We sell robot arms to the integrators who build handling cells for foundries and machine shops. They keep asking for a six-axis arm on its own floor stand that carries heavy parts a long way out and also works low, and we have nothing to offer. I want one that takes 120 kg, with the load's centre 240 mm ahead of the tool flange, and reaches 3.5 m from the turning axis to the wrist centre. It has to pick from pallets on the floor out to 3 m, and face any direction round the stand with no dead sector. The three big axes should do at least 90 degrees a second and the wrist axes 150. It should come back to a taught point within 0.1 mm, approached from the same side. Expect two shifts a day in dust and coolant splash, so IP65.

Some things are fixed. Tools bolt to an ISO 9409-1-125-6-M10 face. The arm must also fit our usual machine shelf without its stand: eight M24 bolts, at 375 and 295 mm from the centre lines, each way round. It runs from our existing cabinet, which has six 400 V servo drives, 24 V, and two cables ending in a size 16 B power plug and a 12-contact M23 data plug. The stand gets a 1.4 m circle of floor, and the whole thing has to stay under 2 t, because that's the crane most customers have.

Figure on 300 a year. It's a mid-priced machine: buyers compare quotes, but a stopped cell costs them more than the difference. We do our own machining, gear cutting, grinding, sheet metal, welding, painting and assembly. Around us are foundries of every kind, forges, heat treaters, extruders, plastics and rubber moulders, board assemblers, and the usual drive and bearing houses.

---

## What 120 kg at 3.5 m does to the joints

The load's centre lies 215 + 240 = 455 mm beyond the wrist centre. That gives three static torques from the payload alone:

- wrist bend (A5): 120 × 9.81 × 0.455 = 535 N m
- elbow (A3), forearm level: 120 × 9.81 × 2.055 = 2,420 N m
- shoulder (A2), arm stretched level: 120 × 9.81 × 3.205 = 3,770 N m

With the arm's own estimated weight, A2 sees about 7,900 N m. That figure shapes the machine.

## Main choices

| Choice | Alternative | Why it loses |
|---|---|---|
| Shoulder 750 mm out, 1,080 above the floor | Shoulder 350 out | The arm must be 400 longer: 120 × 9.81 × 0.4 = 470 N m more on A2 |
| Gas-and-oil counterbalance | None | 7,900 N m exceeds the A2 reducer's 7,000 |
| | Coil spring | 36 kN at 41 N/mm stores 16 kJ; at 200 J/kg that is 80 kg of wire |
| A4 and A5 motors behind the elbow | Motors near the wrist | 20 kg moved 1.5 m forward adds 295 N m to A3 |
| Cables through A1 and A3 | Loops outside both | Loops would sweep the work area and wind round the stand |

The lengths are 750 out, 1,150 for the link arm and 1,600 for the forearm, whose axis lies 41 below the elbow.

## Holding up the shoulder

The cylinder has a 60 bore and a 40 rod, so oil acts on 1,571 mm². Two accumulators raise it from 120 to about 230 bar over the stroke: 19 to 36 kN. With the link level, the pull's lever about A2 is 199 mm. Even the starting force would then give 3,750 N m and leave 4,150. Over the whole travel I estimate 4,500 at most, still to be tested.

Peak A2 torque is 15 kN m. Taken as a 250 × 200 box with 15 walls, the link's waist sees about 17 MPa, against about 250 at yield for common ductile iron and 120 in notched fatigue. Strength isn't the limit there; the open foot needs a strain test.

## Six drives

| Axis | Static need, N m | Motor × ratio, N m | Rated, N m | Motor rpm at axis speed |
|---|---|---|---|---|
| A1 | none on a level floor | 24 × 220.3 = 5,290 | 3,900 | 3,860 of 4,600 at 105°/s |
| A2 | 4,500 (estimate) | 24 × 256 = 6,140 | 5,200 | 4,570 of 4,600 at 107°/s |
| A3 | 2,420 + forearm | 24 × 230.6 = 5,530 | 3,700 | 4,300 of 4,600 at 112°/s |
| A4 | 535 + hand, wrist bent square | 9.5 × 154 = 1,460 | 600 | 4,590 of 5,000 at 179°/s |
| A5 | 535 + hand | 9.5 × 154 = 1,460 | 600 | 4,410 of 5,000 at 172°/s |
| A6 | load's sideways offset | 9.5 × 59 = 560 | 450 | 2,150 of 2,400 at 219°/s |

A1, A3, A4 and A5 are limited by their reducers, A2 and A6 by motor and losses. A3 has 1,280 N m left for the forearm's own weight. Each cycloidal reducer brings its own main bearings, which carry the joint, helped at A5 by a ball bearing on the far side; their tilting-moment ratings must be confirmed with the supplier.

At A1 and A3 a spur pair sets the motor beside a hollow reducer, leaving the centre free. Its backlash is divided by the reducer. At A1, 0.30 / 133.75 / 35 leaves 0.22 mm at 3.5 m, so taught points are approached from one side.

## Long shafts into a slim wrist

Two 20 mm shafts, 982 long, run from the rear motors to gears just ahead of the forearm casting. Held only at its ends, such a shaft whirls at about 2,500 rpm, and it must do 4,590. A post with two bearings cuts the longest span to 567 and lifts the limit to about 7,500. Still tubes keep the cables off the shafts behind the post. From the gears, three coaxial shafts carry A4, A5 and A6 on; bevel gears turn A5's drive onto the bend's axis, and bevel and spur gears take A6's past it.

## More than a full turn, with cables inside

A1 travels 370°, so a fixed stop would block it. A dog on the column picks up a trailing lever at 173° and carries it to a buffer at 187°. Once the buffer is squeezed, the lever lands on an iron anvil, which takes the drive's peak torque: 60 kN, under 100 MPa. A2 and A3 stop on buffers that lie flat against cast horns, so no screw takes the blow.

The motor lines are loose fine-stranded cores. A1 twists them 185° over 420 mm, or 440° a metre; A3 comes to about 500. The cores bear 800 and the thin signal cables 525.

Six resolvers need 48 cores and the data plug has 12 contacts. A board on the column therefore reads them and reports on one pair.

## Pieces and processes

| Pieces | Material | Process, and what it asks |
|---|---|---|
| Base, column, link arm, neck | ductile iron | sand casting, then machining; 2° draft, machined pads |
| Forearm, wrist tube, swivel housing | aluminium A356 | same; keeps the larger pieces beyond the elbow light |
| Pedestal | steel S235 | plate and rolled shells, welded; top faced from 38 to 35 afterwards |
| Gears, pinions, bevel shafts | 16MnCr5 | turned, hobbed or milled, case-hardened |
| Drive shafts, counterbalance pins, tool flange | 42CrMo4 | turned; running seats ground |
| Cable tubes, journal, steady | C45 | turned or bored, seats ground |
| Barrel, rear eye, manifold | S355 | machined, welded, bore finished last |
| Input housing, dome, oval cover | 6061-T6 | turned or milled from stock |
| Brackets and covers | sheet steel, 5052 | laser-cut, some bent |

At 300 a year, sand patterns are shared over enough castings, and cores form the hollow links and gear chambers together. Weldments would need many curved plates and oil-tight seams. Motors, reducers, bearings, seals, accumulators, buffers and connectors are bought.

## Building and servicing it

The pedestal is welded, machined and anchored. Base, A1 reducer, column and cable tray go on as one unit, then the A2 drive, link arm and forearm. The wrist is built on a bench and bolts on with ten M8. Then come the long shafts, rear motors, counterbalance and cables.

The A3 motor slides off its spline with the gear chamber shut. The A2 motor brings the reducer's input shaft with it, so that chamber is drained first. Each of these motors also takes its joint's brake along, so a bolted lock must first hold the joint against the arm's weight and the counterbalance; where it grips is still to be worked out. The A6 leads part at two sockets, so the wrist comes off whole. The main cable set's motor lines have no plug between base and forearm, so the set is replaced complete.

## Check against the brief

| Target | Verdict |
|---|---|
| 120 kg, 240 ahead | To be tested: A4 and A5 each carry 535 of their 600 N m before the hand's own weight; A2 and A3 rest on estimated masses. First sum the model's weights: the hand may add 65 N m, the forearm 1,280 |
| 3.5 m reach | Met: 750 + 1,150 + 1,600 = 3,500 |
| Floor pallets to 3 m | Met: 3.45 m with the wrist centre 600 above the floor |
| No dead sector | Met: 370° |
| 90 and 150°/s | Met by motor speed: slowest 105 and 172; A2 lifting the full load that fast is to be tested, and needs more than its 5 kW motor unless the overload curve covers 4,500 N m × 1.57 rad/s = 7.1 kW plus losses; the same goes for A3 if the forearm adds over 760 N m |
| 0.1 mm | To be tested at full reach and load |
| Two shifts, IP65 | To be tested; motors must be ordered to IP65, and reducer and bearing lives worked out |
| ISO tool face | Met at the flange: six M10 on 125, 160 across; a spacer repeats its threads, pin hole and bore 126 further out, but is 172 across, not 160, and uses 126 of the 240; it must be cut to 160, and the load's centre kept within 114 of it |
| Shelf bolts, cabinet plugs | Bolts met: eight holes at 375 and 295, each way round; the tray under the base's cables hangs from four lugs inside the casting, 7 above the seat, and its 6 mm screw heads stay 1 clear of it. Sand casting can miss by more than that, so a lug that comes out low is milled back to 10 above the seat, in the setting that faces the feet. Screwed to the stand, it would ask every shelf for four M6 threads besides the eight M24 bolts. Both plugs match in size; contact order, drive currents (14 A for A1 to A3, 7 A for the rest) and data protocol must be asked of the buyer |
| 1.4 m circle | Met: 1.21 m |
| Under 2 t | Met: about 1,540 kg, estimated |
| Mid price, short stoppages | Not costed; castings and drives need quotes, motor and cable changes need timing |

These weak spots stay open:

- A crash at full speed spends the A1 or A5 stop. Even so, either must halt its axis with the full load on, and so must the buffers of A2 and A3; all four stops have to be sized for that energy and crash-tested, which may make the castings heavier.
- The signal cables have little twist in hand at A3, about 500 of 525° a metre: their free run must grow.
- The conduit at the shoulder bends tighter than is usual, so it is inspected as a wearing part; its loop must be lengthened.
- A2 runs almost at its motor's top speed; a cap at 90°/s would bring it to 3,840 rpm.

The model below has these stops, not yet sized for a crash, and no joint locks. I won't release it until the stops are sized, the locks are in, the signal cables' free run and the conduit's loop are longer, and the spacer is cut to 160.

design.py (build123d, millimetres) builds the pieces and their assembly, and ends with product, the parts list, where each made piece names the folder of its shop programs. Its other words: bodies: what moves as one, the first standing still; joins: how the copies of a body hold; joints: a tree, each at 0 in the pose drawn; stops: copies that meet at the end of a range; loops: pins that close a linkage; couples: gears, screws, belts and cables; followers: pushed along until they touch; order: each copy with the way it comes from, and how far; show: about six seconds of the product at work; stands: false if it is held, hung or bolted down; mounted: what a wall, door or bench holds; pushed: stays until it is moved on; yearly: how many are made in a year; spec: the ratings, loads, sizes and flows of such a product; drives: what moves each axis; tools: tool points with their payload; harnesses: wires and cables with their ends, holds and runs, cut to length; tolerances: datums, sizes and fits that matter, by piece. Part 1 of 5:

FILE: design.py
"""Six-axis industrial robot of the shelf-mounted kind, 120 kg and 3500 reach, on a round pedestal.

Each link has its own frame: x forward, y to the robot's left, z up, with the link arm upright and the forearm level.
"""
import math
from bisect import bisect
from collections import namedtuple
from functools import cache
from itertools import accumulate

from build123d import *


# ---------------------------------------------------------------- axes and pose
PEDESTAL_H = 490
SHOULDER_X, SHOULDER_Z = 750, 590
LINK_L = 1150
FOREARM_DROP, FOREARM_L = 41, 1600
FLANGE_X = 215
POSE = {"A1": 0, "A2": -114, "A3": 146, "A4": 0, "A5": 58, "A6": 0}
TRAVEL = {"A1": (-185, 185), "A2": (-120, 70), "A3": (-120, 155), "A4": (-350, 350), "A5": (-125, 125), "A6": (-350, 350)}

# ---------------------------------------------------------------- fits and standards
DRAFT, RIDGE_DRAFT = 2, 1.2
PRESS, SLIP, PILOT_SLIP = 0.02, 0.04, (0.13, 0.2)  # on the diameter
PITCH = {3: 0.5, 4: 0.7, 5: 0.8, 6: 1, 8: 1.25, 10: 1.5, 12: 1.75, 14: 2, 16: 2, 18: 2.5, 20: 2.5, 24: 3}
CLEAR = {3: 3.2, 4: 4.5, 5: 5.5, 6: 6.6, 8: 9, 10: 11, 12: 13.5, 16: 17.5, 20: 22, 24: 25}
HEAD = {3: 5.5, 4: 7, 5: 8.5, 6: 10, 8: 13, 10: 16, 12: 18, 16: 24, 20: 30, 24: 36}
HEX_KEY = {3: 2.5, 4: 3, 5: 4, 6: 5, 8: 6, 10: 8, 12: 10, 16: 14, 20: 17}
WASHERS = {20: (21, 37, 3), 24: (25, 44, 4)}
BEARINGS = {"6002": (15, 32, 9), "6906": (30, 47, 9), "6006": (30, 55, 13), "6909": (45, 68, 12), "16016": (80, 125, 14),
            "6804": (20, 32, 7), "6814": (70, 90, 10), "5008": (40, 68, 38), "6902": (15, 28, 7), "6908": (40, 62, 12), "6808": (40, 52, 7)}
# Radial shaft seals: shaft, bore, width
SEALS = {"Tube seal": (68, 90, 10), "A3 pinion seal": (30, 55, 7), "Pinion seal": (14, 24, 7), "A4 shaft seal": (48, 62, 8),
         "A4 input seal": (56, 72, 8), "A5 shaft seal": (32, 45, 7), "A6 shaft seal": (16, 22, 3), "Cheek seal": (90, 125, 8)}
CIRCLIPS = {15: (14.3, 18.7, 1), 30: (28.6, 35.6, 1.5), 40: (37.5, 46.3, 1.75)}  # DIN 471: groove, outside, thickness
BORE_CLIP = (58, 48, 2)  # DIN 472 for a bore of 55: groove, inside, thickness
SHIMS, SHIM_T = {15: 21, 28: 40, 40: 50}, 0.5  # DIN 988; the thickness is chosen to set each bevel gear's mesh
Key = namedtuple("Key", "width height sunk")
WIDE_KEY, NARROW_KEY, KEY_L = Key(14, 6, 4), Key(8, 5, 3.1), 18  # DIN 6885-3, the low form, for shafts of 45 and of 28 to 30

# ---------------------------------------------------------------- drives
Teeth = namedtuple("Teeth", "module count backlash")
# A mesh has the sum of its gears' backlash. It takes up the growth and run-out of the quench, the play of the seats and the error of the
# centres: 0.41 in all at A1, 0.34 at A3, 0.25 at A4 and A5. Flanks stay as cut and hardened, not ground or lapped
MAIN_PINION, A1_WHEEL, A3_WHEEL = Teeth(2.5, 17, 0.1), Teeth(2.5, 107, 0.2), Teeth(2.5, 49, 0.15)
WRIST_PINION, WRIST_WHEEL, TRANSFER = Teeth(1.5, 18, 0.06), Teeth(1.5, 84, 0.12), Teeth(1.5, 34, 0.07)
MAIN_SPLINE, WRIST_SPLINE, MITRE_SPLINE = Teeth(1.25, 17, 0.015), Teeth(0.7, 18, 0.01), Teeth(0.7, 42, 0.01)
Bevel = namedtuple("Bevel", "module count backlash toe back")  # toe and back: from the apex
MITRE, SMALL_MITRE = Bevel(3, 20, 0.035, 24, 34), Bevel(2.5, 16, 0.035, 15, 23)  # straight stub teeth
A1_OFFSET = MAIN_PINION.module * (MAIN_PINION.count + A1_WHEEL.count) / 2
A3_OFFSET, A3_MOTOR_ANGLE = MAIN_PINION.module * (MAIN_PINION.count + A3_WHEEL.count) / 2, 150
SHAFT_OFFSET = WRIST_PINION.module * (WRIST_PINION.count + WRIST_WHEEL.count) / 2
TRANSFER_PITCH = TRANSFER.module * TRANSFER.count

Motor = namedtuple("Motor", "square length flange pilot bolt_r bolt spline")
MAIN_MOTOR = Motor(180, 265, 18, 110, 100, 12, MAIN_SPLINE)
WRIST_MOTOR = Motor(126, 230, 12, 110, 72.5, 8, WRIST_SPLINE)
HAND_MOTOR = Motor(100, 280, 10, 80, 57.5, 6, WRIST_SPLINE)

# front and back: the faces of the case's flange, from the output face. Bolt circles: radius, count, thread.
Reducer = namedtuple("Reducer", "out_r pilot_r flange_r front back length case_bolts out_bolts input_r")
A1_GEAR = Reducer(184, 200, 236, 10, 42, 125, (219, 20, 12), (150, 12, 16), 57)
A2_GEAR = Reducer(152, 168, 198, 75, 105, 148, (183, 20, 12), (125, 12, 16), 22)
A3_GEAR = Reducer(121, 137, 165, 42, 70, 110, (151, 16, 12), (100, 12, 16), 57)
WRIST_GEAR = Reducer(64, 70, 84, 22, 42, 64, (77, 12, 6), (55, 12, 8), 28)
PILOT_L, RECESS, WRIST_BOSS_R = 16, 4, 45
WHEEL_W, WHEEL_BORE, WHEEL_BOLT_R = 22, 84, 51
TUBE_OD, TUBE_SEAT, TUBE_ID, A1_TUBE_OUT, A3_TUBE_OUT, GUIDE_BORE = 74, 70, 62, 60, 78, 54  # cable tubes in A1 and A3
COLLAR_GAP = 0.5  # between the wheel's bearing and the tube's collar, which stands on a face that is cut with the reducer's

# ---------------------------------------------------------------- end stops and zeroing
# Cast noses on the link arm meet buffers that lie flat against cast horns of column and forearm, so their screws carry no shock.
BUFFER_L, BUFFER_W, BUFFER_T, BUFFER_PLATE, BUFFER_BOLT = 60, 44, 30, 5, 15
STOP_Y, HORN_TOP, STOP_NOSE_TOP, OVERRUN = -140, -165, -114, 2
A2_STOP_R, A2_NOSES = 242, [(-9, 7), (26, 42)]  # degrees from upright toward the front
A3_STOP_R, A3_NOSE = 210, (173, 198)
# The angle of each buffer's face, and the way round that it looks
A2_STOPS = [(A2_NOSES[0][0] + TRAVEL["A2"][0] + 90 - OVERRUN, 1), (A2_NOSES[1][1] + TRAVEL["A2"][1] + 90 + OVERRUN, -1)]
A3_STOPS = [(A3_NOSE[1] - TRAVEL["A3"][0] - 270 + OVERRUN, -1), (A3_NOSE[0] - TRAVEL["A3"][1] + 90 - OVERRUN, 1)]
# The swivel housing's cone lands on a cast nose of the neck before the hand can reach a zeroing cartridge.
A5_OVERRUN, A5_NOSE, A5_NOSE_W, A5_NOSE_ROOT = 1.5, (62, 82), 14, (6, 16)  # its face: from and to along the cone; its root: wider and deeper
# With an axis at 0, the feeler of its cartridge stands over a V-notch in the neighbouring link; the zeroing probe pushes it in.
FEELER_L, SHORT_FEELER_L, FEELER_GAP, VEE_L, VEE_DEPTH = 24, 10, 1, 8, 2
A1_GAUGE_R, A2_GAUGE_R, A2_GAUGE_ANGLE, A3_GAUGE_R, A5_GAUGE_Y, A5_GAUGE_LIFT = 268, 224, 128, 187, -70, 4
STRAP_R, STRAP_W, STRAP_AHEAD, STRAP_BOLTS = 85, 20, 5, (55, 68)  # the gauge holders of A4 and A6

# ---------------------------------------------------------------- pedestal and base
FLOOR_RING_R, FLOOR_RING_IN, FLOOR_RING_T, ANCHOR_R = 605, 470, 19.05, 566
SHELL_R, SHELL_T = 520, 9.53
TOP_R, TOP_IN, TOP_T, TOP_STOCK = 527, 300, 35, 38.1  # faced after welding
TRAY, TRAY_BOLT_R, TRAY_Z = (334, 200, 30), 365, 7  # it hangs inside the base, with its screw heads clear of stand or shelf
SHELL_H = PEDESTAL_H - FLOOR_RING_T - TOP_T
FOOT_HALF, FOOT_WAIST, FOOT_T, FOOT_RELIEF = 415, 388, 28, 8
FOOT_BOLT = (375, 295)
SKIRT = [(20, 372, 218), (170, 284, 146), (188, 262, 130), (196, 226, 106)]  # height, half width, half of a side's flat
BASE_TOP, BASE_ROOF = 222, 183
WINDOW_W, WINDOW_H, WINDOW_Z, WINDOW_RIM = 160, 68, 126, 22
NICHE_W, NICHE_Z, NICHE_DEPTH = 190, 56, 7
TOWER_X, TOWER_L, TOWER_W, TOWER_TOP, LEVER_FLOOR = -350, 132, 290, 313, 268
BOX_W, BOX_H, BOX_L, BOX_WALL, BOX_Z = 200, 150, 140, 4, 118
SOCKET_CUT_OUT, SOCKET_BOLT = (82, 35, 3), (51.5, 16)  # bulkhead housing of size 16 B
LEVER_X, LEVER_L, LEVER_R, LEVER_TIP_R, LEVER_SWING, LEVER_BUFFER = -380, 122, 24, 13, 36, 52
# With the buffer squeezed by a fifth, the lever lands on an iron anvil of the base, right behind the dog, which cannot pass it.
# The drive's peak torque presses both with 60 kN, under 100 MPa. A crash at full speed spends the stop, which must still halt the axis; it isn't sized for that yet.
ANVIL_SWING, ANVIL_AT = 41, 92
PIN_D, PIN_HOLE, LEVER_PIN_SUNK, FOOT_PIN_SUNK = 20, 51 / 64 * IN, 31, 23
THIN, SHEET, PLATE, STOP_LID_T, LEVER_T = 3.04, 4.76, 6.35, 9.53, 38.1
BEND_R, CORNER_R = 6, 8

# ---------------------------------------------------------------- column
RING_R, RING_Z, DECK_Z, DECK_UNDER = 241, BASE_TOP + A1_GEAR.back, 420, 392
NOTCH_W, NOTCH_H, NOTCH_R, RING_SEAM_Z = 32, 34, 226, 322
# The dog is narrow, so that it meets a lever that was left at either buffer from the side, not end-on, and swings it over.
DOG_TIP, DOG_Z, DOG_H, DOG_HALF, DOG_FLANK = 300, 290.5, 36, 18, 55  # its flanks lie flat on the stop lever at the anvil
COLUMN_WALL = 14
# along, low, high, right, left, fullness right and left
COLUMN_ROWS = [(-260, 452, 584, 60, 52, 3, 3), (-246, 418, 618, 94, 84, 3.2, 3.2), (-228, 391, 645, 120, 110, 3.4, 3.4),
               (-205, 372, 664, 140, 132, 3.5, 3.5), (-130, 345, 674, 160, 188, 4, 3.5), (0, 335, 686, 166, 228, 4, 3.5),
               (200, 335, 708, 166, 232, 4, 3.5), (400, 345, 748, 128, 216, 4, 4), (540, 360, 780, 68, 197, 5, 4.5),
               (650, 374, 794, 62, 180, 5, 5), (750, 383, 797, 60, 162, 5, 5)]
LINK_FACE = -175  # both reducer outputs
A2_FACE, A2_WALL = LINK_FACE + A2_GEAR.back, 22
DRUM_R, COLUMN_REAR = 202, -252
POCKET_X, POCKET_A, POCKET_B = 738, 180, 146
HATCH_X, HATCH_L, HATCH_W = 75, 450, 284
PIVOT_X, PIVOT_Z, PIVOT_FACE, PIVOT_BOSS_R = -182, 545, -202, 66
PAD_X, PAD_TOP, COLUMN_PAD = -182, 690, (72, 26)
HOLDER_X, HOLDER_Z, HOLDER_FACE, HOLDER_PAD = 70, 400, -245, (124, 56, 28)
HOLDER_TILT = 25  # the conduit leaves it rising, so that its loop passes over the stop tower as A1 turns
A1_COLLAR_Z, A1_TUBE_TOP = DECK_UNDER + 3, 550
# The robot is craned folded as it stands here, by a spreader and three swivel hoist rings of 2 t: two on the column and one on the link arm.
# They stand round its centre of mass, and the most loaded carries 6 kN.
LIFT_THREAD, LIFT_DEPTH, LIFT_FACE_R, LIFT_BOSS_R = 20, 32, 24, 28

# ---------------------------------------------------------------- link arm and counterbalance
LINK_PARTING, LINK_WALL = -210, 15
# along, half width, outward and inward from the parting
LINK_ROWS = [(0, 198, 160, 34), (120, 196, 162, 42), (260, 176, 158, 58), (420, 147, 150, 66), (650, 125, 136, 64),
             (850, 126, 124, 56), (1000, 143, 116, 42), (1150, 165, 110, 34)]
HUB_BACK, COVER_FACE, ELBOW_MOUTH_R, ELBOW_COVER_R = -206, -328, 118, 140
LUG_X, LUG_Z, LUG_R, LUG_GAP, LUG_FACE, LUG_TURN = -210, 15, 54, -291, -318, 145
ROD_PLANE = -250
PIN_NECK_D, SPACER_DEPTH, PIN_DEPTH = 50, 112, 131  # the rod pin's stepped bore, from the lug's face
HUB_R, HORN_ROOM_R, HUB_WEB = (186, 158), (288, 256), 25  # at shoulder and elbow; the web joins hub and inner wall
BARREL_OD, BARREL_ID, BARREL_FROM, BARREL_TO = 76, 60, 50, 568
EYE_R, EYE_W = 68, 88
MANIFOLD_AT, MANIFOLD_T, MANIFOLD_L, MANIFOLD_W, ACCUMULATOR_AT = 556, 50, 260, 96, 103
ROD_D, ROD_L, PISTON_L, GLAND_T = 40, 522, 35, 20
ROD_EYE_R, ROD_EYE_W, ROD_NECK_W, ROD_NECK_L, ROD_END_L = 48, 37, 48, 62, 78  # the last two: from the pin to the lock nut and to the rod's shoulder
ROD_THREAD, ROD_PITCH, ROD_THREAD_L, LOCK_NUT_H, ROD_FLATS = 24, 2, 42, 12, (36, 14)  # flats: across and long

# ---------------------------------------------------------------- forearm and wrist
ARM_REAR, ARM_NOSE, NOSE_R, NOSE_BOLT_R, NOSE_PILOT_R = -190, 830, 110, 100, 92
ARM_WALL, ARM_REAR_WALL = 11, 22
ARM_ROWS = [(-200, -203, 152, 84, 84, 5, 5), (-60, -203, 162, 92, 86, 5, 5), (60, -199, 156, 98, 92, 4.5, 4.5),
            (200, -190, 126, 102, 102, 3.6, 3.6), (400, -174, 86, 112, 112, 2.6, 2.6), (560, -162, 74, 114, 114, 2.1, 2.1),
            (700, -155, 72, 113, 113, 2, 2), (840, -152, 70, 110, 110, 2, 2)]
A3_FACE, A3_WALL, A3_SEAL_FACE, A3_MOTOR_FACE = LINK_FACE + A3_GEAR.back, (-30, -16), -1, 92
A3_COLLAR_Y, A3_TUBE_END, A3_BOSS_R, A3_BEARING_Y = -36, -23, 42, -26
A3_CLIP_Y = A3_BEARING_Y + BEARINGS["6006"][2]
GUARD_OD, GUARD_ID, GUARD_L, GUARD_HOLE, GUARD_RING_T, GUARD_SEAT = 25, 22, 386, 1 * IN, 5.9, 10
MOTOR_PAD, SIDE_PAD = (200, 200, 30), (404, 104, 16)
SIDE_PAD_X, SIDE_PAD_FACE, TOP_PAD_X, TOP_PAD_Z = 248, 116, 210, 160
JUNCTION_X, CABLE_HOLE_X, SIDE_PAD_Z, HAND_HOLE = 125, 334, -35, (172, 68, 34)
CREASE_AT, CREASE_ANGLE = (225, -62), 17
TOP_PAD_BOLT, STEADY_R, STEADY_L = 38, 22.5, 302
HOSE_RING_X, HOSE_RING_Z, HOSE_RING_R = 385, 215, 88
HOUSING_L, HOUSING_FLOOR, GEAR_ROOM_R = 82, 32, 68
TUBE_AT, TUBE_FLANGE, TUBE_ROOT_R, TUBE_NOSE_R, TUBE_CORE_R = ARM_NOSE + HOUSING_L, 14, 92, 86, (28, 67)
NECK_L, HEAD_R, HEAD_HALF, NECK_BORE = 210, 64, 46, 49
NECK_FLANGE, NECK_FLANGE_R, NECK_ROOT_R = 16, 66, 47.5
TUBE_L = FOREARM_L - NECK_L - WRIST_GEAR.back - TUBE_AT
NECK_SEATS, CAP_D, MITRE_BORE, MITRE_HUB, MITRE_END = (60, 99), 65, 28, 42, 112  # from the wrist centre
A5_WHEEL_AT, A4_WHEEL_AT, WRIST_WHEEL_W, WRIST_WHEEL_HUB = 862, 908, 14, 19  # where the hubs meet their bearings
A4_SHAFT_L, A5_SHAFT_L, A6_SHAFT_L, DRIVE_SHAFT_L = 467, 658, 688, 982
A4_TAIL_L = 5  # behind the wheel, where the keyseat's round end holds the key in
A4_NOSE_D, A4_NOSE_L, A4_GROOVE = 42, 17, (A4_SHAFT_L + 10, A4_SHAFT_L + 12.8)
PINION_REAR, ROTOR_SOCKET, COUPLING_WEB, A6_BUSH_AT = 779, 15.5, 2, 1160
FORK_HALF, CHEEK_R, CHEEK_FACE, COVER_SEAT, HAND_R = 50, 106, 92, 85, 84
HAND_CONE = [(24, 71), (HAND_R, 130)]  # radius, and distance from the wrist centre
CHEEK_BEARING_AT = 73
OVAL_R, OVAL_TIP_R, OVAL_T, OVAL_ROOM = 79, 47, 33, 23
DOME_H = 42
FLANGE_R, FLANGE_T = 80, 16
DRUM_FACE = FLANGE_X - FLANGE_T - WRIST_GEAR.back
BEVEL_SEATS, BEVEL_CLIP, BEVEL_END = (38, 66), 71, 100  # from the apex
ADAPTER_R, ADAPTER_T, ADAPTER_PLATE_T, PILLAR_R, PILLAR_L = 86, 52, 12, 13, 62
PILLAR_SPIGOT, TOOL_PILOT = (16, 6), (80, 8)  # diameter and depth

# ---------------------------------------------------------------- electrics
ANGLE_X, ANGLE_LOW = -272, 470
RDC_L, RDC_W, RDC_H, RDC_WALL, RDC_Y, RDC_Z = 204, 150, 40, 8, -20, 578
RDC_OUTSIDE, RDC_INSIDE = (RDC_L, RDC_W, 8), (RDC_L - 2 * RDC_WALL, RDC_W - 2 * RDC_WALL, 14)
BOARD_L, BOARD_W, BOARD_T, BOARD_Y, BOARD_Z = 176, 70, 1.6, -26, 12
SOCKET_PITCH, GLAND_Z, EARTH_WASHER_T = 23, 20, 4
CONDUIT_D, BUNDLE_D, HOLDER_RISE, HOLDER_FEET, POST_L = 38, (26, 22, 16, 12), 32, 38, 72
Clip = namedtuple("Clip", "thread d rise")
LARGE_CLIP = Clip(8, BUNDLE_D[2], 26)
SIGNAL_CABLE_D = 3.8  # thin-walled cores of 0.7 under a screen and a 0.3 jacket


# ================================================================ places
WAYS = {"+X": (1, 0, 0), "-X": (-1, 0, 0), "+Y": (0, 1, 0), "-Y": (0, -1, 0), "+Z": (0, 0, 1), "-Z": (0, 0, -1)}
ORIGIN, OVER = Location(), Rot(180, 0, 0)


def on(x, y, z, way="+Z", turn=0):
    """A place whose z points that way."""
    return Plane((x, y, z), (0, 0, 1) if "X" in way else (1, 0, 0), WAYS[way]).location * Rot(0, 0, turn)


def up(z):
    return Pos(0, 0, z)


def circle_of(at, radius, count, start=None):
    """Places on a bolt circle, straddling x unless a start is given."""
    start = 180 / count if start is None else start
    return [at * Rot(0, 0, start + 360 * k / count) * Pos(radius, 0, 0) for k in range(count)]


def corners_of(at, x, y):
    return [at * Pos(i * x, j * y, 0) for i in (1, -1) for j in (1, -1)]


def pair_of(at, x=0, y=0):
    return [at * Pos(x, y, 0), at * Pos(-x, -y, 0)]


def raised(places, z):
    return [at * up(z) for at in places]


def beside(radius, angle, ahead=0):
    """x and z from a level axis, at an angle from upright toward the front, and a distance on along the tangent."""
    sine, cosine = math.sin(math.radians(angle)), math.cos(math.radians(angle))
    return radius * sine + ahead * cosine, radius * cosine - ahead * sine


def about(x, z, radius, angle, y, way):
    """A place beside a level axis."""
    out, high = beside(radius, angle)
    return on(x + out, y, z + high, way)


def buffer_seats(x, z, radius, stops):
    """On the horns' flanks, which lean by the draft."""
    return [Pos(x, STOP_Y, z) * Rot(0, angle, 0) * Pos(-side * BUFFER_T, 0, radius) * Rot(0, 0, -side * DRAFT) * on(0, 0, 0, "+X" if side > 0 else "-X")
            for angle, side in stops]


def buffer_bolts(seats, z=0):
    return [place for at in seats for place in pair_of(at * up(z), x=BUFFER_BOLT)]


def strap_bolts(at):
    return [at * Pos(x, 0, 0) for x in STRAP_BOLTS]


def case_bolts(gear, at):
    return circle_of(at, *gear.case_bolts[:2])


def out_bolts(gear, at):
    return circle_of(at, *gear.out_bolts[:2])


def head_bolts(at):
    """The eight of the A5 reducer's twelve holes that miss the neck's bore."""
    return [place for k, place in enumerate(out_bolts(WRIST_GEAR, at)) if k not in (0, 5, 6, 11)]


def motor_bolts(motor, at):
    return circle_of(at, motor.bolt_r, 4)


def nose_bolts(at):
    """Ten of twelve places: the pinions take the other two."""
    return [place for k, place in enumerate(circle_of(at, NOSE_BOLT_R, 12, 0)) if k % 6]


def gearbox_bolts(at):
    """These keep the wrist's input gearbox shut when it is off the forearm."""
    return circle_of(at, NOSE_BOLT_R, 4)


def foot_bolts(at):
    return corners_of(at, *FOOT_BOLT) + corners_of(at, *FOOT_BOLT[::-1])


def oval_bolts(at):
    return [at * Pos(x, side * y, 0) for x, y in ((-61, 36), (0, 71), (72, 50), (128, 29)) for side in (1, -1)]


FOOT_PINS = [Pos(250, side * 392, 0) for side in (1, -1)]
FOOT_THREADS = corners_of(up(FOOT_T), 150, 377)  # for the milling fixture only
TRAY_BOLTS = circle_of(ORIGIN, TRAY_BOLT_R, 4)
BOX_SEAT = Pos(TOWER_X - TOWER_L / 2, 0, FOOT_RELIEF) * Rot(0, DRAFT, 0) * on(0, 0, BOX_Z - FOOT_RELIEF, "-X", 90)
BOX_BOLT = (BOX_W / 2 - 14, BOX_H / 2 - 14)
MOTOR_SOCKET, DATA_SOCKET, EARTH_STUD = Pos(0, -12, 0), Pos(20, 42, 0), Pos(-35, 42, 0)
TOWER, LEVER_PIVOT = Pos(TOWER_X, 0, TOWER_TOP), Pos(LEVER_X, 0, LEVER_FLOOR)
STOP_LID_BOLTS = [Pos(x, side * y, 0) for x, y in ((-38, 104), (6, 119)) for side in (1, -1)]
LEVER_TAPER = math.degrees(math.asin((LEVER_R - LEVER_TIP_R) / LEVER_L))
LEVER_FLANK, ANVIL = LEVER_SWING - LEVER_TAPER, LEVER_PIVOT * Rot(0, 0, ANVIL_SWING - LEVER_TAPER) * Pos(ANVIL_AT, LEVER_R, 0)
A1_BUFFERS = [LEVER_PIVOT * Rot(0, 0, side * LEVER_FLANK) * on(LEVER_BUFFER, side * (LEVER_R + BUFFER_T), (TOWER_TOP - LEVER_FLOOR) / 2, way)
              for side, way in ((1, "-Y"), (-1, "+Y"))]
A2_BUFFERS, A3_BUFFERS = buffer_seats(SHOULDER_X, SHOULDER_Z, A2_STOP_R, A2_STOPS), buffer_seats(0, 0, A3_STOP_R, A3_STOPS)
A1_MOTOR_SEAT = on(A1_OFFSET, 0, DECK_Z)
A2_MOTOR_SEAT = on(SHOULDER_X, 0, SHOULDER_Z, "+Y")
PIVOT = on(PIVOT_X, PIVOT_FACE, PIVOT_Z, "-Y")
BELLY_HOLE = on(470, 0, 357, "-Z")  # the A2 motor's cables leave the column here
COLUMN_EARTH, LINK_EARTH = on(PAD_X, 0, PAD_TOP), on(72, HUB_BACK, 30, "-Y")
PAD_BOLTS = pair_of(COLUMN_EARTH, y=45)
LUG = on(LUG_X, LUG_FACE, LUG_Z, "-Y")
COLUMN_LIFTS, LINK_LIFT = [on(90, 227, 515, "+Y"), on(430, 207, 550, "+Y")], on(0, -342, 665, "-Y")
LINK_THREADS = (350, 560, 770)  # for hose holders
ELBOW_COVER = on(0, COVER_FACE, LINK_L, "-Y")
ELBOW_COVER_BOLT_R = 131
A3_AXIS = on(0, 0, 0, "+Y", A3_MOTOR_ANGLE)
A3_MOTOR_SEAT = on(*(A3_AXIS * Pos(A3_OFFSET, 0, A3_MOTOR_FACE)).position, "+Y")
WRIST_MOTOR_SEATS = [on(ARM_REAR, 0, side * SHAFT_OFFSET - FOREARM_DROP, "-X") for side in (1, -1)]
JUNCTION_SEAT, CABLE_HOLE = (on(x, SIDE_PAD_FACE, SIDE_PAD_Z, "+Y") for x in (JUNCTION_X, CABLE_HOLE_X))
REAR_CLIP, ARM_EARTH = on(-110, 75, 120, "+Y"), on(212, SIDE_PAD_FACE, -65, "+Y")
JUNCTION_BOLT, CABLE_PLATE_BOLT = (64, 24), (96, 36)
SIDE_GROMMET, WRIST_SOCKETS = Pos(-44, 0, 0), {20: Pos(20, 0, 0), 16: Pos(60, 0, 0)}  # by their threads
STEADY = on(TOP_PAD_X, 0, TOP_PAD_Z)
TOP_PAD_BOLTS = pair_of(STEADY, y=TOP_PAD_BOLT)
STEADY_DOWELS = [*pair_of(ORIGIN, y=15), Pos(18, 30, 0)]  # two in the steady, one in the forearm
OVAL_DOWELS = pair_of(Pos(38, 0, 0), y=61)
HOSE_RING = on(HOSE_RING_X, -84, HOSE_RING_Z, "+X")
HOSE_RING_BOLTS = [Rot(0, 0, angle) * Pos(70, 0, 0) for angle in (-70, -105)]
TOP_HOLDER = on(-212, -88, PAD_TOP + SHEET, turn=90)
TOP_HOLDER_BOLTS = pair_of(TOP_HOLDER, y=HOLDER_FEET)
SIDE_POSTS = on(HOLDER_X, HOLDER_FACE, HOLDER_Z, "-Y", HOLDER_TILT)
LINK_POSTS = on(0, HUB_BACK, 65, "-Y", 90)
RDC_SEAT = on(ANGLE_X, RDC_Y, RDC_Z, "-X")
RDC_BOLTS, LID_BOLT = pair_of(Pos(0, 38, 0), x=84), (RDC_L / 2 - 7, RDC_W / 2 - 7)
BOARD_HOLES = [*corners_of(ORIGIN, BOARD_L / 2 - 5, BOARD_W / 2 - 13), Pos(5.8, 0, 0)]
SOCKET_XS = [SOCKET_PITCH * k for k in range(-3, 4)]
GLAND_SEATS = [on(x, RDC_W / 2, GLAND_Z, "+Y") for x in SOCKET_XS]
PORT_SUNK, GALLERY_Z = 1, 22  # each port has a spot face for its seal, ISO 9974-1
GAUGE_PORT, FILLING_PORT = (on(side * (MANIFOLD_L / 2 - PORT_SUNK), 0, GALLERY_Z, way) for side, way in ((1, "+X"), (-1, "-X")))
REAR_NIPPLE, FRONT_NIPPLE = on(-EYE_R, 0, 0, "-X"), on(0, -ROD_EYE_R, 0, "-Y")
GLAND_BOLT_R, TOOL_BOLT_R = 44, 62.5
ADAPTER_BOLTS = circle_of(ORIGIN, TOOL_BOLT_R, 6)
TOOL_DOWEL, TOOL_FACE = Pos(TOOL_BOLT_R, 0, 0), up(ADAPTER_T) * Rot(0, 0, 15)
NECK_REAR, A6_SEAT = on(-NECK_L, 0, 0, "-X"), on(FLANGE_X - FLANGE_T, 0, 0, "-X")
A4_STRAP = on(-STRAP_R, 0, TUBE_L + WRIST_GEAR.back + STRAP_AHEAD, "-X", 180)
A6_STRAP = on(FLANGE_X - FLANGE_T + STRAP_AHEAD, STRAP_R, 0, "+Y", 180)
GAUGE_H = FEELER_L + FEELER_GAP
# Zeroing cartridges and their notches by axis, each in the frame of the piece that carries it
CARTRIDGES = {"A1": Pos(-A1_GAUGE_R, 0, TOWER_TOP + STOP_LID_T + GAUGE_H), "A2": about(0, 0, A2_GAUGE_R, A2_GAUGE_ANGLE, HORN_TOP - GAUGE_H, "-Y"),
              "A3": on(0, HORN_TOP - GAUGE_H, LINK_L + A3_GAUGE_R, "-Y"), "A4": A4_STRAP * up(PLATE),
              "A5": Pos(-OVAL_R - GAUGE_H - A5_GAUGE_LIFT, A5_GAUGE_Y, 0) * Rot(0, 0, RIDGE_DRAFT) * on(0, 0, 0, "-X"), "A6": A6_STRAP * up(PLATE)}
VEES = {"A1": Pos(-A1_GAUGE_R - TOWER_X, 0, STOP_LID_T),
        "A2": about(SHOULDER_X, SHOULDER_Z, A2_GAUGE_R, A2_GAUGE_ANGLE + 90, HORN_TOP, "-Y") * Rot(0, 0, -A2_GAUGE_ANGLE),
        "A3": on(A3_GAUGE_R, HORN_TOP, 0, "-Y"), "A4": on(STRAP_AHEAD - NECK_L, 0, -NECK_FLANGE_R, "-Z"),
        "A5": on(-OVAL_R, A5_GAUGE_Y, 0, "-X", 90), "A6": on(0, -FLANGE_R, STRAP_AHEAD, "-Y", 90)}
# Each gear chamber has a filler and a drain: A1, A2, A3, the wrist's input gears, and the wrist from the A4 reducer to the A6 reducer.
OIL_PLUGS = {"column": [*pair_of(on(-75, 0, DECK_Z + 3), y=60),
                        *(Pos(SHOULDER_X, -50, SHOULDER_Z) * Rot(0, angle, 0) * up(DRUM_R + 1) for angle in (180, 36))],
             "forearm": [on(0, -60, 169), on(0, -60, -190, "-Z")], "housing": [on(side * NOSE_R, 0, 54, way) for side, way in ((1, "+X"), (-1, "-X"))],
             "neck": [on(-168, 0, side * 45, way) for side, way in ((1, "+Z"), (-1, "-Z"))],
             "swivel": [Pos(108, 0, side * 62) * Rot(0, side * 45 - 90, 0) for side in (1, -1)],
             "manifold": [on(-66, MANIFOLD_W / 2, GALLERY_Z, "+Y")]}
A1_DRAIN = on(0, -A1_GEAR.pilot_r - 5, 208, "-Y")

BASE = up(PEDESTAL_H) * Rot(0, 0, 180)
LINK = BASE * Pos(SHOULDER_X, 0, SHOULDER_Z) * Rot(0, POSE["A2"] + 90, 0)
ARM = LINK * up(LINK_L) * Rot(0, POSE["A3"] - 90, 0)
WRIST = ARM * Pos(FOREARM_L, 0, -FOREARM_DROP)
HAND = WRIST * Rot(0, POSE["A5"], 0)
PULL = (BASE.inverse() * LINK * Pos(LUG_X, 0, LUG_Z)).position - Vector(PIVOT_X, 0, PIVOT_Z)
CYLINDER = BASE * Pos(PIVOT_X, ROD_PLANE, PIVOT_Z) * Rot(0, -math.degrees(math.atan2(PULL.Z, PULL.X)), 0) * on(0, 0, 0, "+X")


def fore(x, z=0, way="+X", turn=0):
    """A place on or beside the forearm's axis."""
    return ARM * on(x, 0, z - FOREARM_DROP, way, turn)


# ================================================================ features
Drilling = namedtuple("Drilling", "places d depth thread thread_depth pitch reamed countersink", defaults=(0, 0, 0, False, 0))
# A round pocket under a face; lead is the chamfer of its mouth, leave the radius that stays in its middle.
Recess = namedtuple("Recess", "places radius depth lead leave", defaults=(0, 0))


def tight(d):
    """The radius of a k6 seat."""
    return (d + (0.011 if d <= 18 else 0.014 if d <= 30 else PRESS)) / 2


def snug(d):
    """The radius of a bore that grips a ring, or of a shaft on which one slides."""
    return (d - PRESS) / 2


def easy(d):
    """The radius of an H7 bore in which a bearing's ring or a pilot slides."""
    return (d + SLIP / 2) / 2


def track(name):
    """The radius on which a shaft seal runs."""
    return (SEALS[name][0] - SLIP) / 2


def seal_seat(places, name):
    _, outside, width = SEALS[name]
    return Recess(places, outside / 2, width + 1, 0.8)


def seat(at, radius, depth):
    return Recess([at], radius, depth, 0.8)


def tapped(places, thread, depth, pitch=None):
    pitch = pitch or PITCH[thread]
    return Drilling(places, round(thread - pitch, 1), depth + 3 * pitch, thread, depth, pitch)


def lifting_threads(places):
    return tapped(places, LIFT_THREAD, LIFT_DEPTH + 2 * PITCH[LIFT_THREAD])


def cleared(places, thread, depth):
    return Drilling(places, CLEAR[thread], depth + 1)


def reamed(places, d, depth):
    return Drilling(places, d, depth, reamed=True)


def drill_size(hole):
    return round(hole.d - (0.5 if hole.d > 13 else 0.2), 1) if hole.reamed else hole.d


def turn(profile, at=ORIGIN, mode=Mode.ADD, rounds=None):
    """Revolves (radius, z) points about z of a place, or of each of a list of places. rounds: {point's number: radius}."""
    with BuildSketch() as section:
        Polygon(*profile, align=None)
        for k, radius in (rounds or {}).items():
            fillet(section.vertices().sort_by_distance((*profile[k], 0))[0], radius)
    solid = revolve(Plane.XZ * section.face(), Axis.Z, mode=Mode.PRIVATE).solid()
    if mode != Mode.PRIVATE:
        with Locations(at):
            add(solid, mode=mode)
    return solid


def disc(radius, z0, z1, at=ORIGIN, bore=0, mode=Mode.ADD):
    return turn([(bore, z0), (radius, z0), (radius, z1), (bore, z1)], at, mode)


def bore(radius, z0, z1, at=ORIGIN, leave=0):
    disc(radius, z0, z1, at, leave, Mode.SUBTRACT)


def sink(recesses):
    for places, radius, depth, lead, leave in recesses.values():
        mouth = [(radius, -lead), (radius + lead, 0)] if lead else [(radius, 0)]
        turn([(leave, -depth), (radius, -depth), *mouth, (leave, 0)], places, Mode.SUBTRACT)


def boss(radius, height, at, edge=0, mode=Mode.ADD):
    """A cast boss, or the pocket that one leaves: it narrows by the draft."""
    top = radius - height * math.tan(math.radians(DRAFT))
    turn([(0, 0), (radius, 0), (top, height), (0, height)], at, mode, {2: edge} if edge else None)


def pad(outline, at, height, taper=0, mode=Mode.ADD):
    """Extrudes an outline along z of a place, or of each of a list of places."""
    solid = extrude(outline, height, dir=(0, 0, 1), taper=taper, mode=Mode.PRIVATE)
    with Locations(at):
        add(solid, mode=mode)


def drill(*drillings):
    tools = []
    for hole in drillings:
        r = drill_size(hole) / 2
        wide, deep = (hole.d / 2, hole.depth) if hole.reamed else (hole.thread / 2, hole.thread_depth)
        mouth = [(r, -deep), (wide, -deep), (wide, 0)] if wide else [(r, 0)]
        if hole.countersink:
            mouth = [(r, r - hole.countersink / 2), (hole.countersink / 2, 0)]
        tool = turn([(0, -hole.depth - 0.6 * r), (r, -hole.depth), *mouth, (0, 0)], mode=Mode.PRIVATE)
        tools += [at * tool for at in hole.places]
    if tools:
        add(tools, mode=Mode.SUBTRACT)


def oblong(length, width, radius=0):
    with BuildSketch() as outline:
        if radius * 2 >= width:
            SlotOverall(length, width)
        elif radius:
            RectangleRounded(length, width, radius)
        else:
            Rectangle(length, width)
    return outline.face()


def circle(radius):
    return Face(Wire.make_circle(radius))


def oval(half_length, half_width):
    return Face(Wire(Edge.make_ellipse(half_length, half_width)))


def polygon(points, radius=0):
    clockwise = sum((b[0] - a[0]) * (b[1] + a[1]) for a, b in zip(points, [*points[1:], points[0]])) > 0
    with BuildSketch() as outline:
        Polygon(*points[::-1 if clockwise else 1], align=None)
        if radius:
            fillet(outline.vertices(), radius)
    return outline.face()


def hexagon(across):
    with BuildSketch() as outline:
        RegularPolygon(across / 2, 6, major_radius=False)
    return outline.face()


def fourfold(points):
    return [p for k in range(4) for x, y in points for p in [((x, y), (-y, x), (-x, -y), (y, -x))[k]]]


def octagon(half, flat, radius):
    return polygon(fourfold([(half, -flat), (half, flat)]), radius)


def egg(radius, tip, length):
    """Two circles, a length apart along x, and their tangents."""
    lean = math.asin((radius - tip) / length)
    a, b = ((x + r * math.sin(lean), r * math.cos(lean)) for x, r in ((0, radius), (length, tip)))
    with BuildSketch() as outline:
        with BuildLine():
            ThreePointArc(a, (-radius, 0), (a[0], -a[1]))
            Line((a[0], -a[1]), (b[0], -b[1]))
            ThreePointArc((b[0], -b[1]), (length + tip, 0), b)
            Line(b, a)
        make_face()
    return outline.face()


def polar(radius, angle):
    return radius * math.cos(angle), radius * math.sin(angle)


def half_tooth(module, count, backlash, radius):
    """Half the angle that an involute tooth of 20 degrees takes at a radius."""
    pitch_r, pressure = module * count / 2, math.radians(20)
    roll = math.acos(min(1, pitch_r * math.cos(pressure) / radius))
    return (math.pi * module / 2 - backlash) / (2 * pitch_r) + math.tan(pressure) - pressure - math.tan(roll) + roll


def tip_r(teeth):
    return teeth.module * (teeth.count / 2 + 1)


def root_r(teeth):
    return teeth.module * (teeth.count / 2 - 1.25)


@cache
def tooth_gaps(teeth):
    """The ring that a hob takes out of a blank. A tooth stands on x."""
    pitch_r, step = teeth.module * teeth.count / 2, 2 * math.pi / teeth.count
    root, over = root_r(teeth), tip_r(teeth) + 0.1 * teeth.module
    low = max(root, pitch_r * math.cos(math.radians(20)))
    edges = []
    for k in range(teeth.count):
        def spot(radius, side, tooth=k):
            return polar(radius, tooth * step + side * half_tooth(*teeth, radius))
        for side in (-1, 1):
            edges.append(Edge.make_three_point_arc(*(spot(r, side) for r in (low, pitch_r, over))))
            if low > root:
                edges.append(Edge.make_line(spot(root, side), spot(low, side)))
        edges += [Edge.make_line(spot(over, -1), spot(over, 1)), Edge.make_line(spot(root, 1), spot(root, -1, k + 1))]
    return Face(Wire.make_circle(over + 1), [Wire.combine(edges)[0]])


def hob(teeth, z0, z1):
    pad(tooth_gaps(teeth), up(z0), z1 - z0, mode=Mode.SUBTRACT)


def spline_points(teeth):
    """The outline of a splined bore."""
    radii = (root_r(teeth) + 0.45 * teeth.module, teeth.module * teeth.count / 2, tip_r(teeth) + 0.05)
    flank = [(r, half_tooth(teeth.module, teeth.count, -teeth.backlash, r)) for r in radii]
    return [polar(r, 2 * math.pi * k / teeth.count + side * angle)
            for k in range(teeth.count) for side in (-1, 1) for r, angle in flank[::-side]]


def spline_bore(teeth, z0, z1):
    pad(polygon(spline_points(teeth)), up(z0), z1 - z0, mode=Mode.SUBTRACT)


def bevel_point(gear, height, angle=0):
    """A point of a mitre gear's back cone, unrolled: height above the pitch circle in modules, angle from the gap on x."""
    pitch_r = gear.module * gear.count / 2
    out, across = polar(pitch_r * math.sqrt(2) + height * gear.module, angle)
    return Vector(out / math.sqrt(2), across, 2 * pitch_r - out / math.sqrt(2))


def bevel_flank(gear, side=1):
    """One flank of the gap on x, from root to tip. All its lines run to the apex."""
    count = gear.count * math.sqrt(2)
    gap = [(h, math.pi / count - half_tooth(gear.module, count, gear.backlash, gear.module * (count / 2 + h))) for h in (-1, 0, 0.9)]
    return Edge.make_three_point_arc(*(bevel_point(gear, h, side * angle) for h, angle in gap))


def bevel_blank(gear):
    """Toe, tip and heel of the turned head."""
    tip = bevel_point(gear, 0.8)
    return [(tip.X * gear.toe / tip.Z, gear.toe), (tip.X, tip.Z), (tip.X, tip.Z + 1), (tip.X + tip.Z + 1 - gear.back, gear.back)]


def cut_bevel_teeth(gear):
    left, right = bevel_flank(gear, 1), bevel_flank(gear, -1)
    gap = Wire([left, Edge.make_line(left @ 1, right @ 1), right, Edge.make_line(right @ 0, left @ 0)])
    ends = [gap.transform_geometry(Matrix([[f, 0, 0, 0], [0, f, 0, 0], [0, 0, f, 0]])) for f in (0.6, 1.15)]
    with Locations(*circle_of(ORIGIN, 0, gear.count)):
        add(Solid.make_loft(ends, ruled=True), mode=Mode.SUBTRACT)


def key_of(radius):
    return WIDE_KEY if radius > 22 else NARROW_KEY


def key_place(radius, z):
    return on(radius - key_of(radius).sunk, 0, z, "+X")


def keyseat_outline(radius):
    width = key_of(radius).width
    return oblong(KEY_L + width, width, width / 2)


def keyseat(radius, z):
    pad(keyseat_outline(radius), key_place(radius, z), key_of(radius).height, mode=Mode.SUBTRACT)


def keyway_top(radius):
    return radius + key_of(radius).height - key_of(radius).sunk + 0.3


def keyway(radius, z0, z1):
    pad(oblong(keyway_top(radius), key_of(radius).width), Pos(keyway_top(radius) / 2, 0, z0), z1 - z0, mode=Mode.SUBTRACT)


def vee(axis):
    """The zeroing notch, of 90 degrees."""
    loft([VEES[axis] * up(half - VEE_DEPTH) * oblong(VEE_L + 2 * half, 2 * half, half) for half in (0.05, VEE_DEPTH + 0.5)], ruled=True, mode=Mode.SUBTRACT)


def horn(points, x, z, stock):
    """A lug from the parting toward the link arm; its points hold at the buffers' middle."""
    pad(polygon(points, 6), on(x, STOP_Y, z, "-Y"), STOP_Y - HORN_TOP + stock, DRAFT)
    pad(polygon([(a, -b) for a, b in points], 6), on(x, STOP_Y, z, "+Y"), -STOP_Y, -DRAFT)


def horn_root(x, z, radius, angles, height):
    """Fills the slot between a horn and the drum beside it."""
    first, last = angles
    points = [beside(radius - 25, first), *(beside(radius + 10, angle) for angle in (first, (first + last) / 2, last)), beside(radius - 25, last)]
    pad(polygon(points, 6), on(x, 0, z, "-Y"), height, DRAFT)


# ---------------------------------------------------------------- sculpted bodies
def cross_section(x, low, high, above, below, full_above, full_below, slope):
    """The outline across x. Fullness 2 is an ellipse, 6 nearly square; both halves lean in from the parting."""
    middle, half, edges = (low + high) / 2, (high - low) / 2, []
    for height, power in ((above, full_above), (-below, full_below)):
        lean, fine = min(slope * abs(height), 0.6 * half), []
        for k in range(401):
            across, rise = polar(1, k * math.pi / 400)
            rise = rise ** (2 / power) if 0 < k < 400 else 0
            fine.append(complex(middle + (half - lean * rise) * math.copysign(abs(across) ** (2 / power), across), height * rise))
        run = [0, *accumulate(abs(b - a) for a, b in zip(fine, fine[1:]))]
        spots = [(bisect(run, s) - 1, s) for s in (run[-1] * k / 12 for k in range(1, 12))]
        points = [fine[0], *(fine[i] + (fine[i + 1] - fine[i]) * ((s - run[i]) / (run[i + 1] - run[i])) for i, s in spots), fine[-1]]
        ways = [Vector(0, -lean, way * height).normalized() * (run[-1] / 12) for way in (1, -1)]
        edges.append(Edge.make_spline([Vector(x, p.real, p.imag) for p in points], ways, parameters=list(range(13)), scale=False))
    return Wire(edges)


def evenly(rows, count=30):
    """Rows at even steps, on curves that pass through the given ones without overshooting."""
    steps = [math.hypot(b[0] - a[0], max(abs(v - u) for u, v in zip(a[1:5], b[1:5]))) for a, b in zip(rows, rows[1:])]
    rates = [[(v - u) / h for u, v in zip(a, b)] for a, b, h in zip(rows, rows[1:], steps)]
    slopes = [rates[0], *([2 * p * q / (p + q) if p * q > 0 else 0 for p, q in zip(a, b)] for a, b in zip(rates, rates[1:])), rates[-1]]
    out = []
    for i in range(count):
        s, k = i * sum(steps) / (count - 1), 0
        while k < len(steps) - 1 and s > steps[k]:
            s, k = s - steps[k], k + 1
        t, h = s / steps[k], steps[k]
        out.append([(1 + 2 * t) * (1 - t) ** 2 * a + t * (1 - t) ** 2 * h * p + t * t * (3 - 2 * t) * b + t * t * (t - 1) * h * q
                    for a, b, p, q in zip(rows[k], rows[k + 1], slopes[k], slopes[k + 1])])
    return out


def round_end(row, reach, above, below):
    """Rows that close a body over a reach, round as seen from the side, while its thickness runs to above and below."""
    x, low, high, *rest = row
    out = []
    for angle in (15, 30, 44, 56, 66, 74, 80):
        wide, far = polar(1, math.radians(angle))
        thin = 1 - (1 - wide) ** 4
        half = (high - low) / 2 * wide
        out.append((x + reach * far, (low + high) / 2 - half, (low + high) / 2 + half,
                    (rest[0] + (above - rest[0]) * far) * thin, (rest[1] + (below - rest[1]) * far) * thin, *rest[2:]))
    return sorted(out)


def inset(rows, wall):
    return [(x, low + wall, high - wall, above - wall, below - wall, *full) for x, low, high, above, below, *full in rows]


def sculpt(rows, plane=Plane.XZ):
    """A smooth solid through rows along x of a plane, which is its parting."""
    rows, sections = evenly(rows), []
    for k, row in enumerate(rows):
        a, b = rows[max(k - 1, 0)], rows[min(k + 1, len(rows) - 1)]
        steep = min(math.hypot(1, max(abs(b[1] - a[1]), abs(b[2] - a[2])) / (b[0] - a[0])), 4)
        sections.append(plane * cross_section(*row, math.tan(math.radians(DRAFT)) * steep))
    return Solid.make_loft(sections)


def draft_end(at):
    """Takes the flat end off a sculpted body, by two planes that lean in from the parting. z points into the body, x along the pull."""
    for side in (1, -1):
        split(bisect_by=Plane(at * Rot(0, side * DRAFT, 0)))


def oval_boss(at, levels, mode=Mode.ADD):
    """A loft through ellipses: (height, half length, half width)."""
    loft([at * up(z) * oval(a, b) for z, a, b in levels], ruled=True, mode=mode)


def ridge_height(half_length, stock):
    return stock and stock + half_length * math.tan(math.radians(RIDGE_DRAFT))


def ridged(at, outline, length, stock):
    """A stub whose machined end lies across the parting. Its stock is a ridge, so that the pattern draws along x."""
    top = ridge_height(outline.bounding_box().max.X, stock)
    with BuildPart(mode=Mode.PRIVATE) as stub:
        pad(outline, at * up(-length), length + top)
        for side in (1, -1) if stock else ():
            split(bisect_by=Plane(at * up(top) * Rot(0, side * RIDGE_DRAFT, 0)), keep=Keep.BOTTOM)
    add(stub.part)


def core_print(radius, z0, z1, at):
    """A round core that lies in the parting, pointed so that the pattern draws."""
    turn([(0, z0), (radius, z0), (radius, z1), (0, z1 + 0.15 * radius)], at)


# ================================================================ castings
# Each has a skin (with stock on its machined faces, if asked for), the rooms that cores leave, and its holes.
LOBE = [(FOOT_HALF, 218), (FOOT_HALF, 316), (316, FOOT_HALF), (218, FOOT_HALF)]
SOLE = [(x - 2, 2 - y) for x, y in [(FOOT_HALF, 226), *LOBE[1:3], (226, FOOT_HALF), (226, 340), (340, 226)]]
SOLES = circle_of(OVER, 0, 4, 0)


def lever_room(stock=0):
    """Between the tower's cheeks, against which the buffers lie, and their anvils."""
    cheek = [A1_BUFFERS[0] * Pos(x, 0, stock) for x in (-LEVER_BUFFER - 20, ANVIL_AT - LEVER_BUFFER - stock)]
    anvil = [ANVIL * Pos(x, -stock, 0) for x in (3 - stock, 60)]
    left = [(at.position.X, at.position.Y) for at in cheek + anvil]
    with BuildSketch() as room:
        Polygon(*((x, -y) for x, y in left), *left[::-1], align=None)
        for (x, y), radius in zip(left, (12, 10, 2, 12)):
            fillet([room.vertices().sort_by_distance((x, side * y, 0))[0] for side in (1, -1)], radius)
    return room.face()

def base_skin(stock=0):
    with BuildPart() as skin:
        pad(polygon(fourfold([(FOOT_WAIST, 175), *LOBE, (175, FOOT_WAIST)]), 30), up(FOOT_RELIEF), FOOT_T - FOOT_RELIEF, DRAFT)
        pad(polygon(SOLE, 25), raised(SOLES, -FOOT_RELIEF), FOOT_RELIEF + stock, DRAFT)
        loft([up(z) * octagon(half, flat, 40) for z, half, flat in SKIRT], ruled=True)
        boss(A1_GEAR.pilot_r + 5, BASE_TOP + RECESS + stock - 190, up(190))
        pad(oblong(TOWER_L, TOWER_W, 12), Pos(TOWER_X, 0, FOOT_RELIEF), TOWER_TOP + stock - FOOT_RELIEF, DRAFT)
        pad(oblong(150, 230, 12), Pos(-300, 0, 20), 182, DRAFT)  # cable tunnel
        pad(lever_room(stock), up(LEVER_FLOOR + stock), TOWER_TOP - LEVER_FLOOR, -DRAFT if stock else 0, Mode.SUBTRACT)
        for at in circle_of(ORIGIN, 0, 4):  # a raised band round each window
            loft([at * Pos((half + flat) / math.sqrt(2) - 20 + proud, 0, z) * oblong(40, WINDOW_W + 2 * rim, 12)
                  for (z, half, flat), proud, rim in zip(SKIRT, (8, 8, -2), (WINDOW_RIM + 6, WINDOW_RIM, 10))], ruled=True)
        (low, wide, _), (high, narrow, _) = SKIRT[:2]
        for at in circle_of(ORIGIN, 0, 2):  # a niche in each side, between the windows
            loft([at * Pos(wide + (narrow - wide) * (z - low) / (high - low) - NICHE_DEPTH + 20, 0, z) * oblong(40, NICHE_W + flare, 12)
                  for z, flare in ((NICHE_Z, 0), (SKIRT[3][0], 16))], mode=Mode.SUBTRACT)
    return skin.part


def base_rooms():
    with BuildPart() as rooms:
        levels = [(-40, 334, 196), (FOOT_RELIEF, 350, 204), (160, 270, 138), (BASE_ROOF - 3, 236, 112)]
        loft([up(z) * octagon(half, flat, 30) for z, half, flat in levels], ruled=True)
        boss(43, 100, up(170))
        loft([on(x, 0, BOX_Z, "-X", 90) * oblong(130, 96, 30) for x in (-240, -440)])
        pad(oblong(TOWER_L - 40, 160, 16), Pos(TOWER_X, 0, FOOT_T), LEVER_FLOOR - 46 - FOOT_T, DRAFT)
        pad(oblong(130, 168, 16), Pos(-295, 0, FOOT_T), 150, DRAFT)
        pad(oblong(WINDOW_W, WINDOW_H, 14), [at * on(0, 0, WINDOW_Z, "+X", 90) for at in circle_of(ORIGIN, 240, 4)], 140)
        # Lugs for the cable tray, which run up into the sloping wall; one that is cast too low is milled back as the soles are faced
        pad(oblong(60, 36, 10), [at * Pos(17, 0, TRAY_Z + THIN) for at in TRAY_BOLTS], 75, -DRAFT, Mode.SUBTRACT)
    return rooms.part


BASE_CUTS = {"reducer seat": seat(up(BASE_TOP + RECESS), A1_GEAR.out_r, RECESS), "washer faces": Recess(foot_bolts(up(FOOT_T)), 24, 2),
             "screw face": Recess([on(0, 0, BASE_ROOF - 3, "-Z")], 168, 3, leave=132), "seal seat": seal_seat([up(BASE_TOP)], "Tube seal")}
BASE_HOLES = [cleared(foot_bolts(up(FOOT_T)), 24, FOOT_T), Drilling(raised(FOOT_PINS, FOOT_T), PIN_HOLE, FOOT_T + 1),
              tapped(FOOT_THREADS, 8, FOOT_T), cleared(out_bolts(A1_GEAR, up(BASE_TOP)), 16, BASE_TOP - BASE_ROOF),
              tapped(corners_of(BOX_SEAT, *BOX_BOLT), 8, 18), tapped([TOWER * at for at in STOP_LID_BOLTS], 12, 24),
              reamed([LEVER_PIVOT], PIN_D - PRESS, LEVER_PIN_SUNK), tapped(buffer_bolts(A1_BUFFERS), 6, 13),
              tapped([A1_DRAIN], 18, 14, 1.5)._replace(depth=151), Drilling([Pos(0, -52, BASE_TOP)], 8, 14),
              tapped([at * up(TRAY_Z + THIN) * OVER for at in TRAY_BOLTS], 6, 12)]


def make_base():
    with BuildPart() as base:
        add(base_skin())
        add(base_rooms(), mode=Mode.SUBTRACT)
        sink(BASE_CUTS)
        drill(*BASE_HOLES)
    return base.part


def column_horn(angle, side):
    inner, outer = A2_STOP_R - 34, A2_STOP_R + 36
    return [beside(inner, angle, -side * BUFFER_T), beside(outer, angle, -side * BUFFER_T), beside(outer - 4, angle - side * 16),
            beside(inner, angle - side * 36), beside(inner + 2, angle - side * 21)]


def column_skin(stock=0):
    with BuildPart() as skin:
        add(sculpt(COLUMN_ROWS + round_end(COLUMN_ROWS[-1], 210, 58, 112)))
        draft_end(on(COLUMN_REAR, 0, 0, "+X", 90))
        draft_end(on(SHOULDER_X + 206, 0, 0, "-X", 90))
        turn([(0, RING_Z + 40), (RING_R, RING_Z + 40), (RING_R, 385), (190, 418), (0, 430)], rounds={2: 40})
        ridged(on(0, 0, RING_Z, "-Z", 90), circle(RING_R), 40, stock)
        boss(DRUM_R + 2, stock - A2_FACE, on(SHOULDER_X, 0, SHOULDER_Z, "-Y"))
        turn([(RING_R + 1, RING_SEAM_Z - 4), (RING_R + 1, RING_SEAM_Z + 4), (RING_R - 1.5, RING_SEAM_Z)], mode=Mode.SUBTRACT)
        for angle, side in A2_STOPS:
            horn(column_horn(angle, side), SHOULDER_X, SHOULDER_Z, stock)
            horn_root(SHOULDER_X, SHOULDER_Z, DRUM_R, (angle - side * 9, angle - side * 37), -A2_FACE - 3)
        boss(PIVOT_BOSS_R, stock - PIVOT_FACE, on(PIVOT_X, 0, PIVOT_Z, "-Y"))
        pad(oblong(*HOLDER_PAD), on(HOLDER_X, -100, HOLDER_Z, "-Y", 90 + HOLDER_TILT), stock - HOLDER_FACE - 100, DRAFT)
        ridged(on(PAD_X, 0, PAD_TOP, turn=90), oval(*COLUMN_PAD), 50, stock)
        oval_boss(on(POCKET_X, 3, SHOULDER_Z, "+Y"), [(0, POCKET_A - 8, POCKET_B - 8), (8, POCKET_A, POCKET_B),
                                                      (240, POCKET_A + 9, POCKET_B + 9)], Mode.SUBTRACT)
        boss(23, 89, PIVOT * up(5) * OVER, 3, Mode.SUBTRACT)
        boss(A2_GEAR.pilot_r - 2.5, 80 - A2_WALL, on(SHOULDER_X, -80, SHOULDER_Z, "+Y"), 3, Mode.SUBTRACT)
    return skin.part


def column_openings():
    with BuildPart() as openings:
        loft([Pos(HATCH_X, 0, z) * oblong(HATCH_L - less, HATCH_W - less, HATCH_W) for z, less in ((440, 0), (770, 0), (800, 270))], ruled=True)
        pad(polygon([(-85, 35), (0, -75), (105, 42)], 16), on(-15, 120, 575, "+Y", 180), 150, DRAFT)  # side window
        core_print(TUBE_ID / 2 - 3, -50, 56, BELLY_HOLE)
    return openings.part


def column_rooms():
    rows = inset([(-234, 420, 616, 94, 84, 3.2, 3.2), *COLUMN_ROWS[3:-2], (630, 372, 791, 63, 183, 5, 5)], COLUMN_WALL)
    with BuildPart() as rooms:
        add(sculpt(rows))
        disc(RING_R - 12, 300, DECK_Z + 3, mode=Mode.SUBTRACT)  # the deck
        disc(120, DECK_UNDER, DECK_Z + 3, Pos(A1_OFFSET, 0, 0), mode=Mode.SUBTRACT)
        disc(DRUM_R - 6, 8, 100, on(SHOULDER_X, 0, SHOULDER_Z, "-Y"), mode=Mode.SUBTRACT)
        pad(oval(POCKET_A + 20, POCKET_B + 20), on(POCKET_X, -20, SHOULDER_Z, "+Y"), 260, mode=Mode.SUBTRACT)
        disc(56, 105, 200, on(PIVOT_X, 0, PIVOT_Z, "-Y"), mode=Mode.SUBTRACT)
        disc(LIFT_BOSS_R, -LIFT_DEPTH, 0, COLUMN_LIFTS, mode=Mode.SUBTRACT)
        add(column_openings())
        core_print(A1_GEAR.pilot_r - 3, 0, 200, on(0, 0, DECK_UNDER, "-Z"))
    return rooms.part


# x, z, left, right; for accessories
COLUMN_THREADS = [(-190, 440, 150, -150), (-60, 465, 218, -167), (330, 600, 227, -153), (500, 480, 204, -90), (500, 660, 204, -90)]
TOP_THREAD = on(BELLY_HOLE.position.X, 0, 772)
NOTCHES = circle_of(on(0, 0, RING_Z, "-Z"), NOTCH_R, A1_GEAR.case_bolts[1], 0)[1:]
DOG, GAUGE_LUG = on(RING_R - 10, 0, DOG_Z, "+Y"), CARTRIDGES["A1"] * on(14, 0, -10, "+Y")
COLUMN_CUTS = {"A1 reducer seat": seat(on(0, 0, RING_Z, "-Z"), A1_GEAR.pilot_r, PILOT_L + 2),
               "collar face": Recess([on(0, 0, DECK_UNDER, "-Z")], TUBE_OD / 2 + 6, A1_COLLAR_Z - DECK_UNDER),
               "cable tube seat": seat(on(0, 0, A1_COLLAR_Z, "-Z"), TUBE_SEAT / 2, DECK_Z + 4 - A1_COLLAR_Z),
               "hoist ring faces": Recess(raised(COLUMN_LIFTS, 10), LIFT_FACE_R, 10),
               "A1 pinion hole": Recess([on(A1_OFFSET, 0, DECK_UNDER, "-Z")], 25, DECK_Z - DECK_UNDER),
               "A1 motor face": Recess([A1_MOTOR_SEAT * up(3)], 117, 3), "A1 motor seat": seat(A1_MOTOR_SEAT, MAIN_MOTOR.pilot / 2, 6),
               "A2 reducer seat": seat(on(SHOULDER_X, A2_FACE, SHOULDER_Z, "-Y"), A2_GEAR.pilot_r, PILOT_L + 2),
               "A2 motor face": Recess([A2_MOTOR_SEAT * up(3)], 117, 3), "A2 motor lead-in": seat(A2_MOTOR_SEAT, MAIN_MOTOR.pilot / 2, 1),
               "A2 motor seat": Recess([A2_MOTOR_SEAT * up(-A2_WALL) * OVER], MAIN_MOTOR.pilot / 2, A2_WALL + 4), "pivot seat": seat(PIVOT, 25, 80),
               "grommet face": Recess([BELLY_HOLE * up(11)], TUBE_ID / 2 + 5, 11), "grommet hole": Recess([BELLY_HOLE], TUBE_ID / 2, 17)}
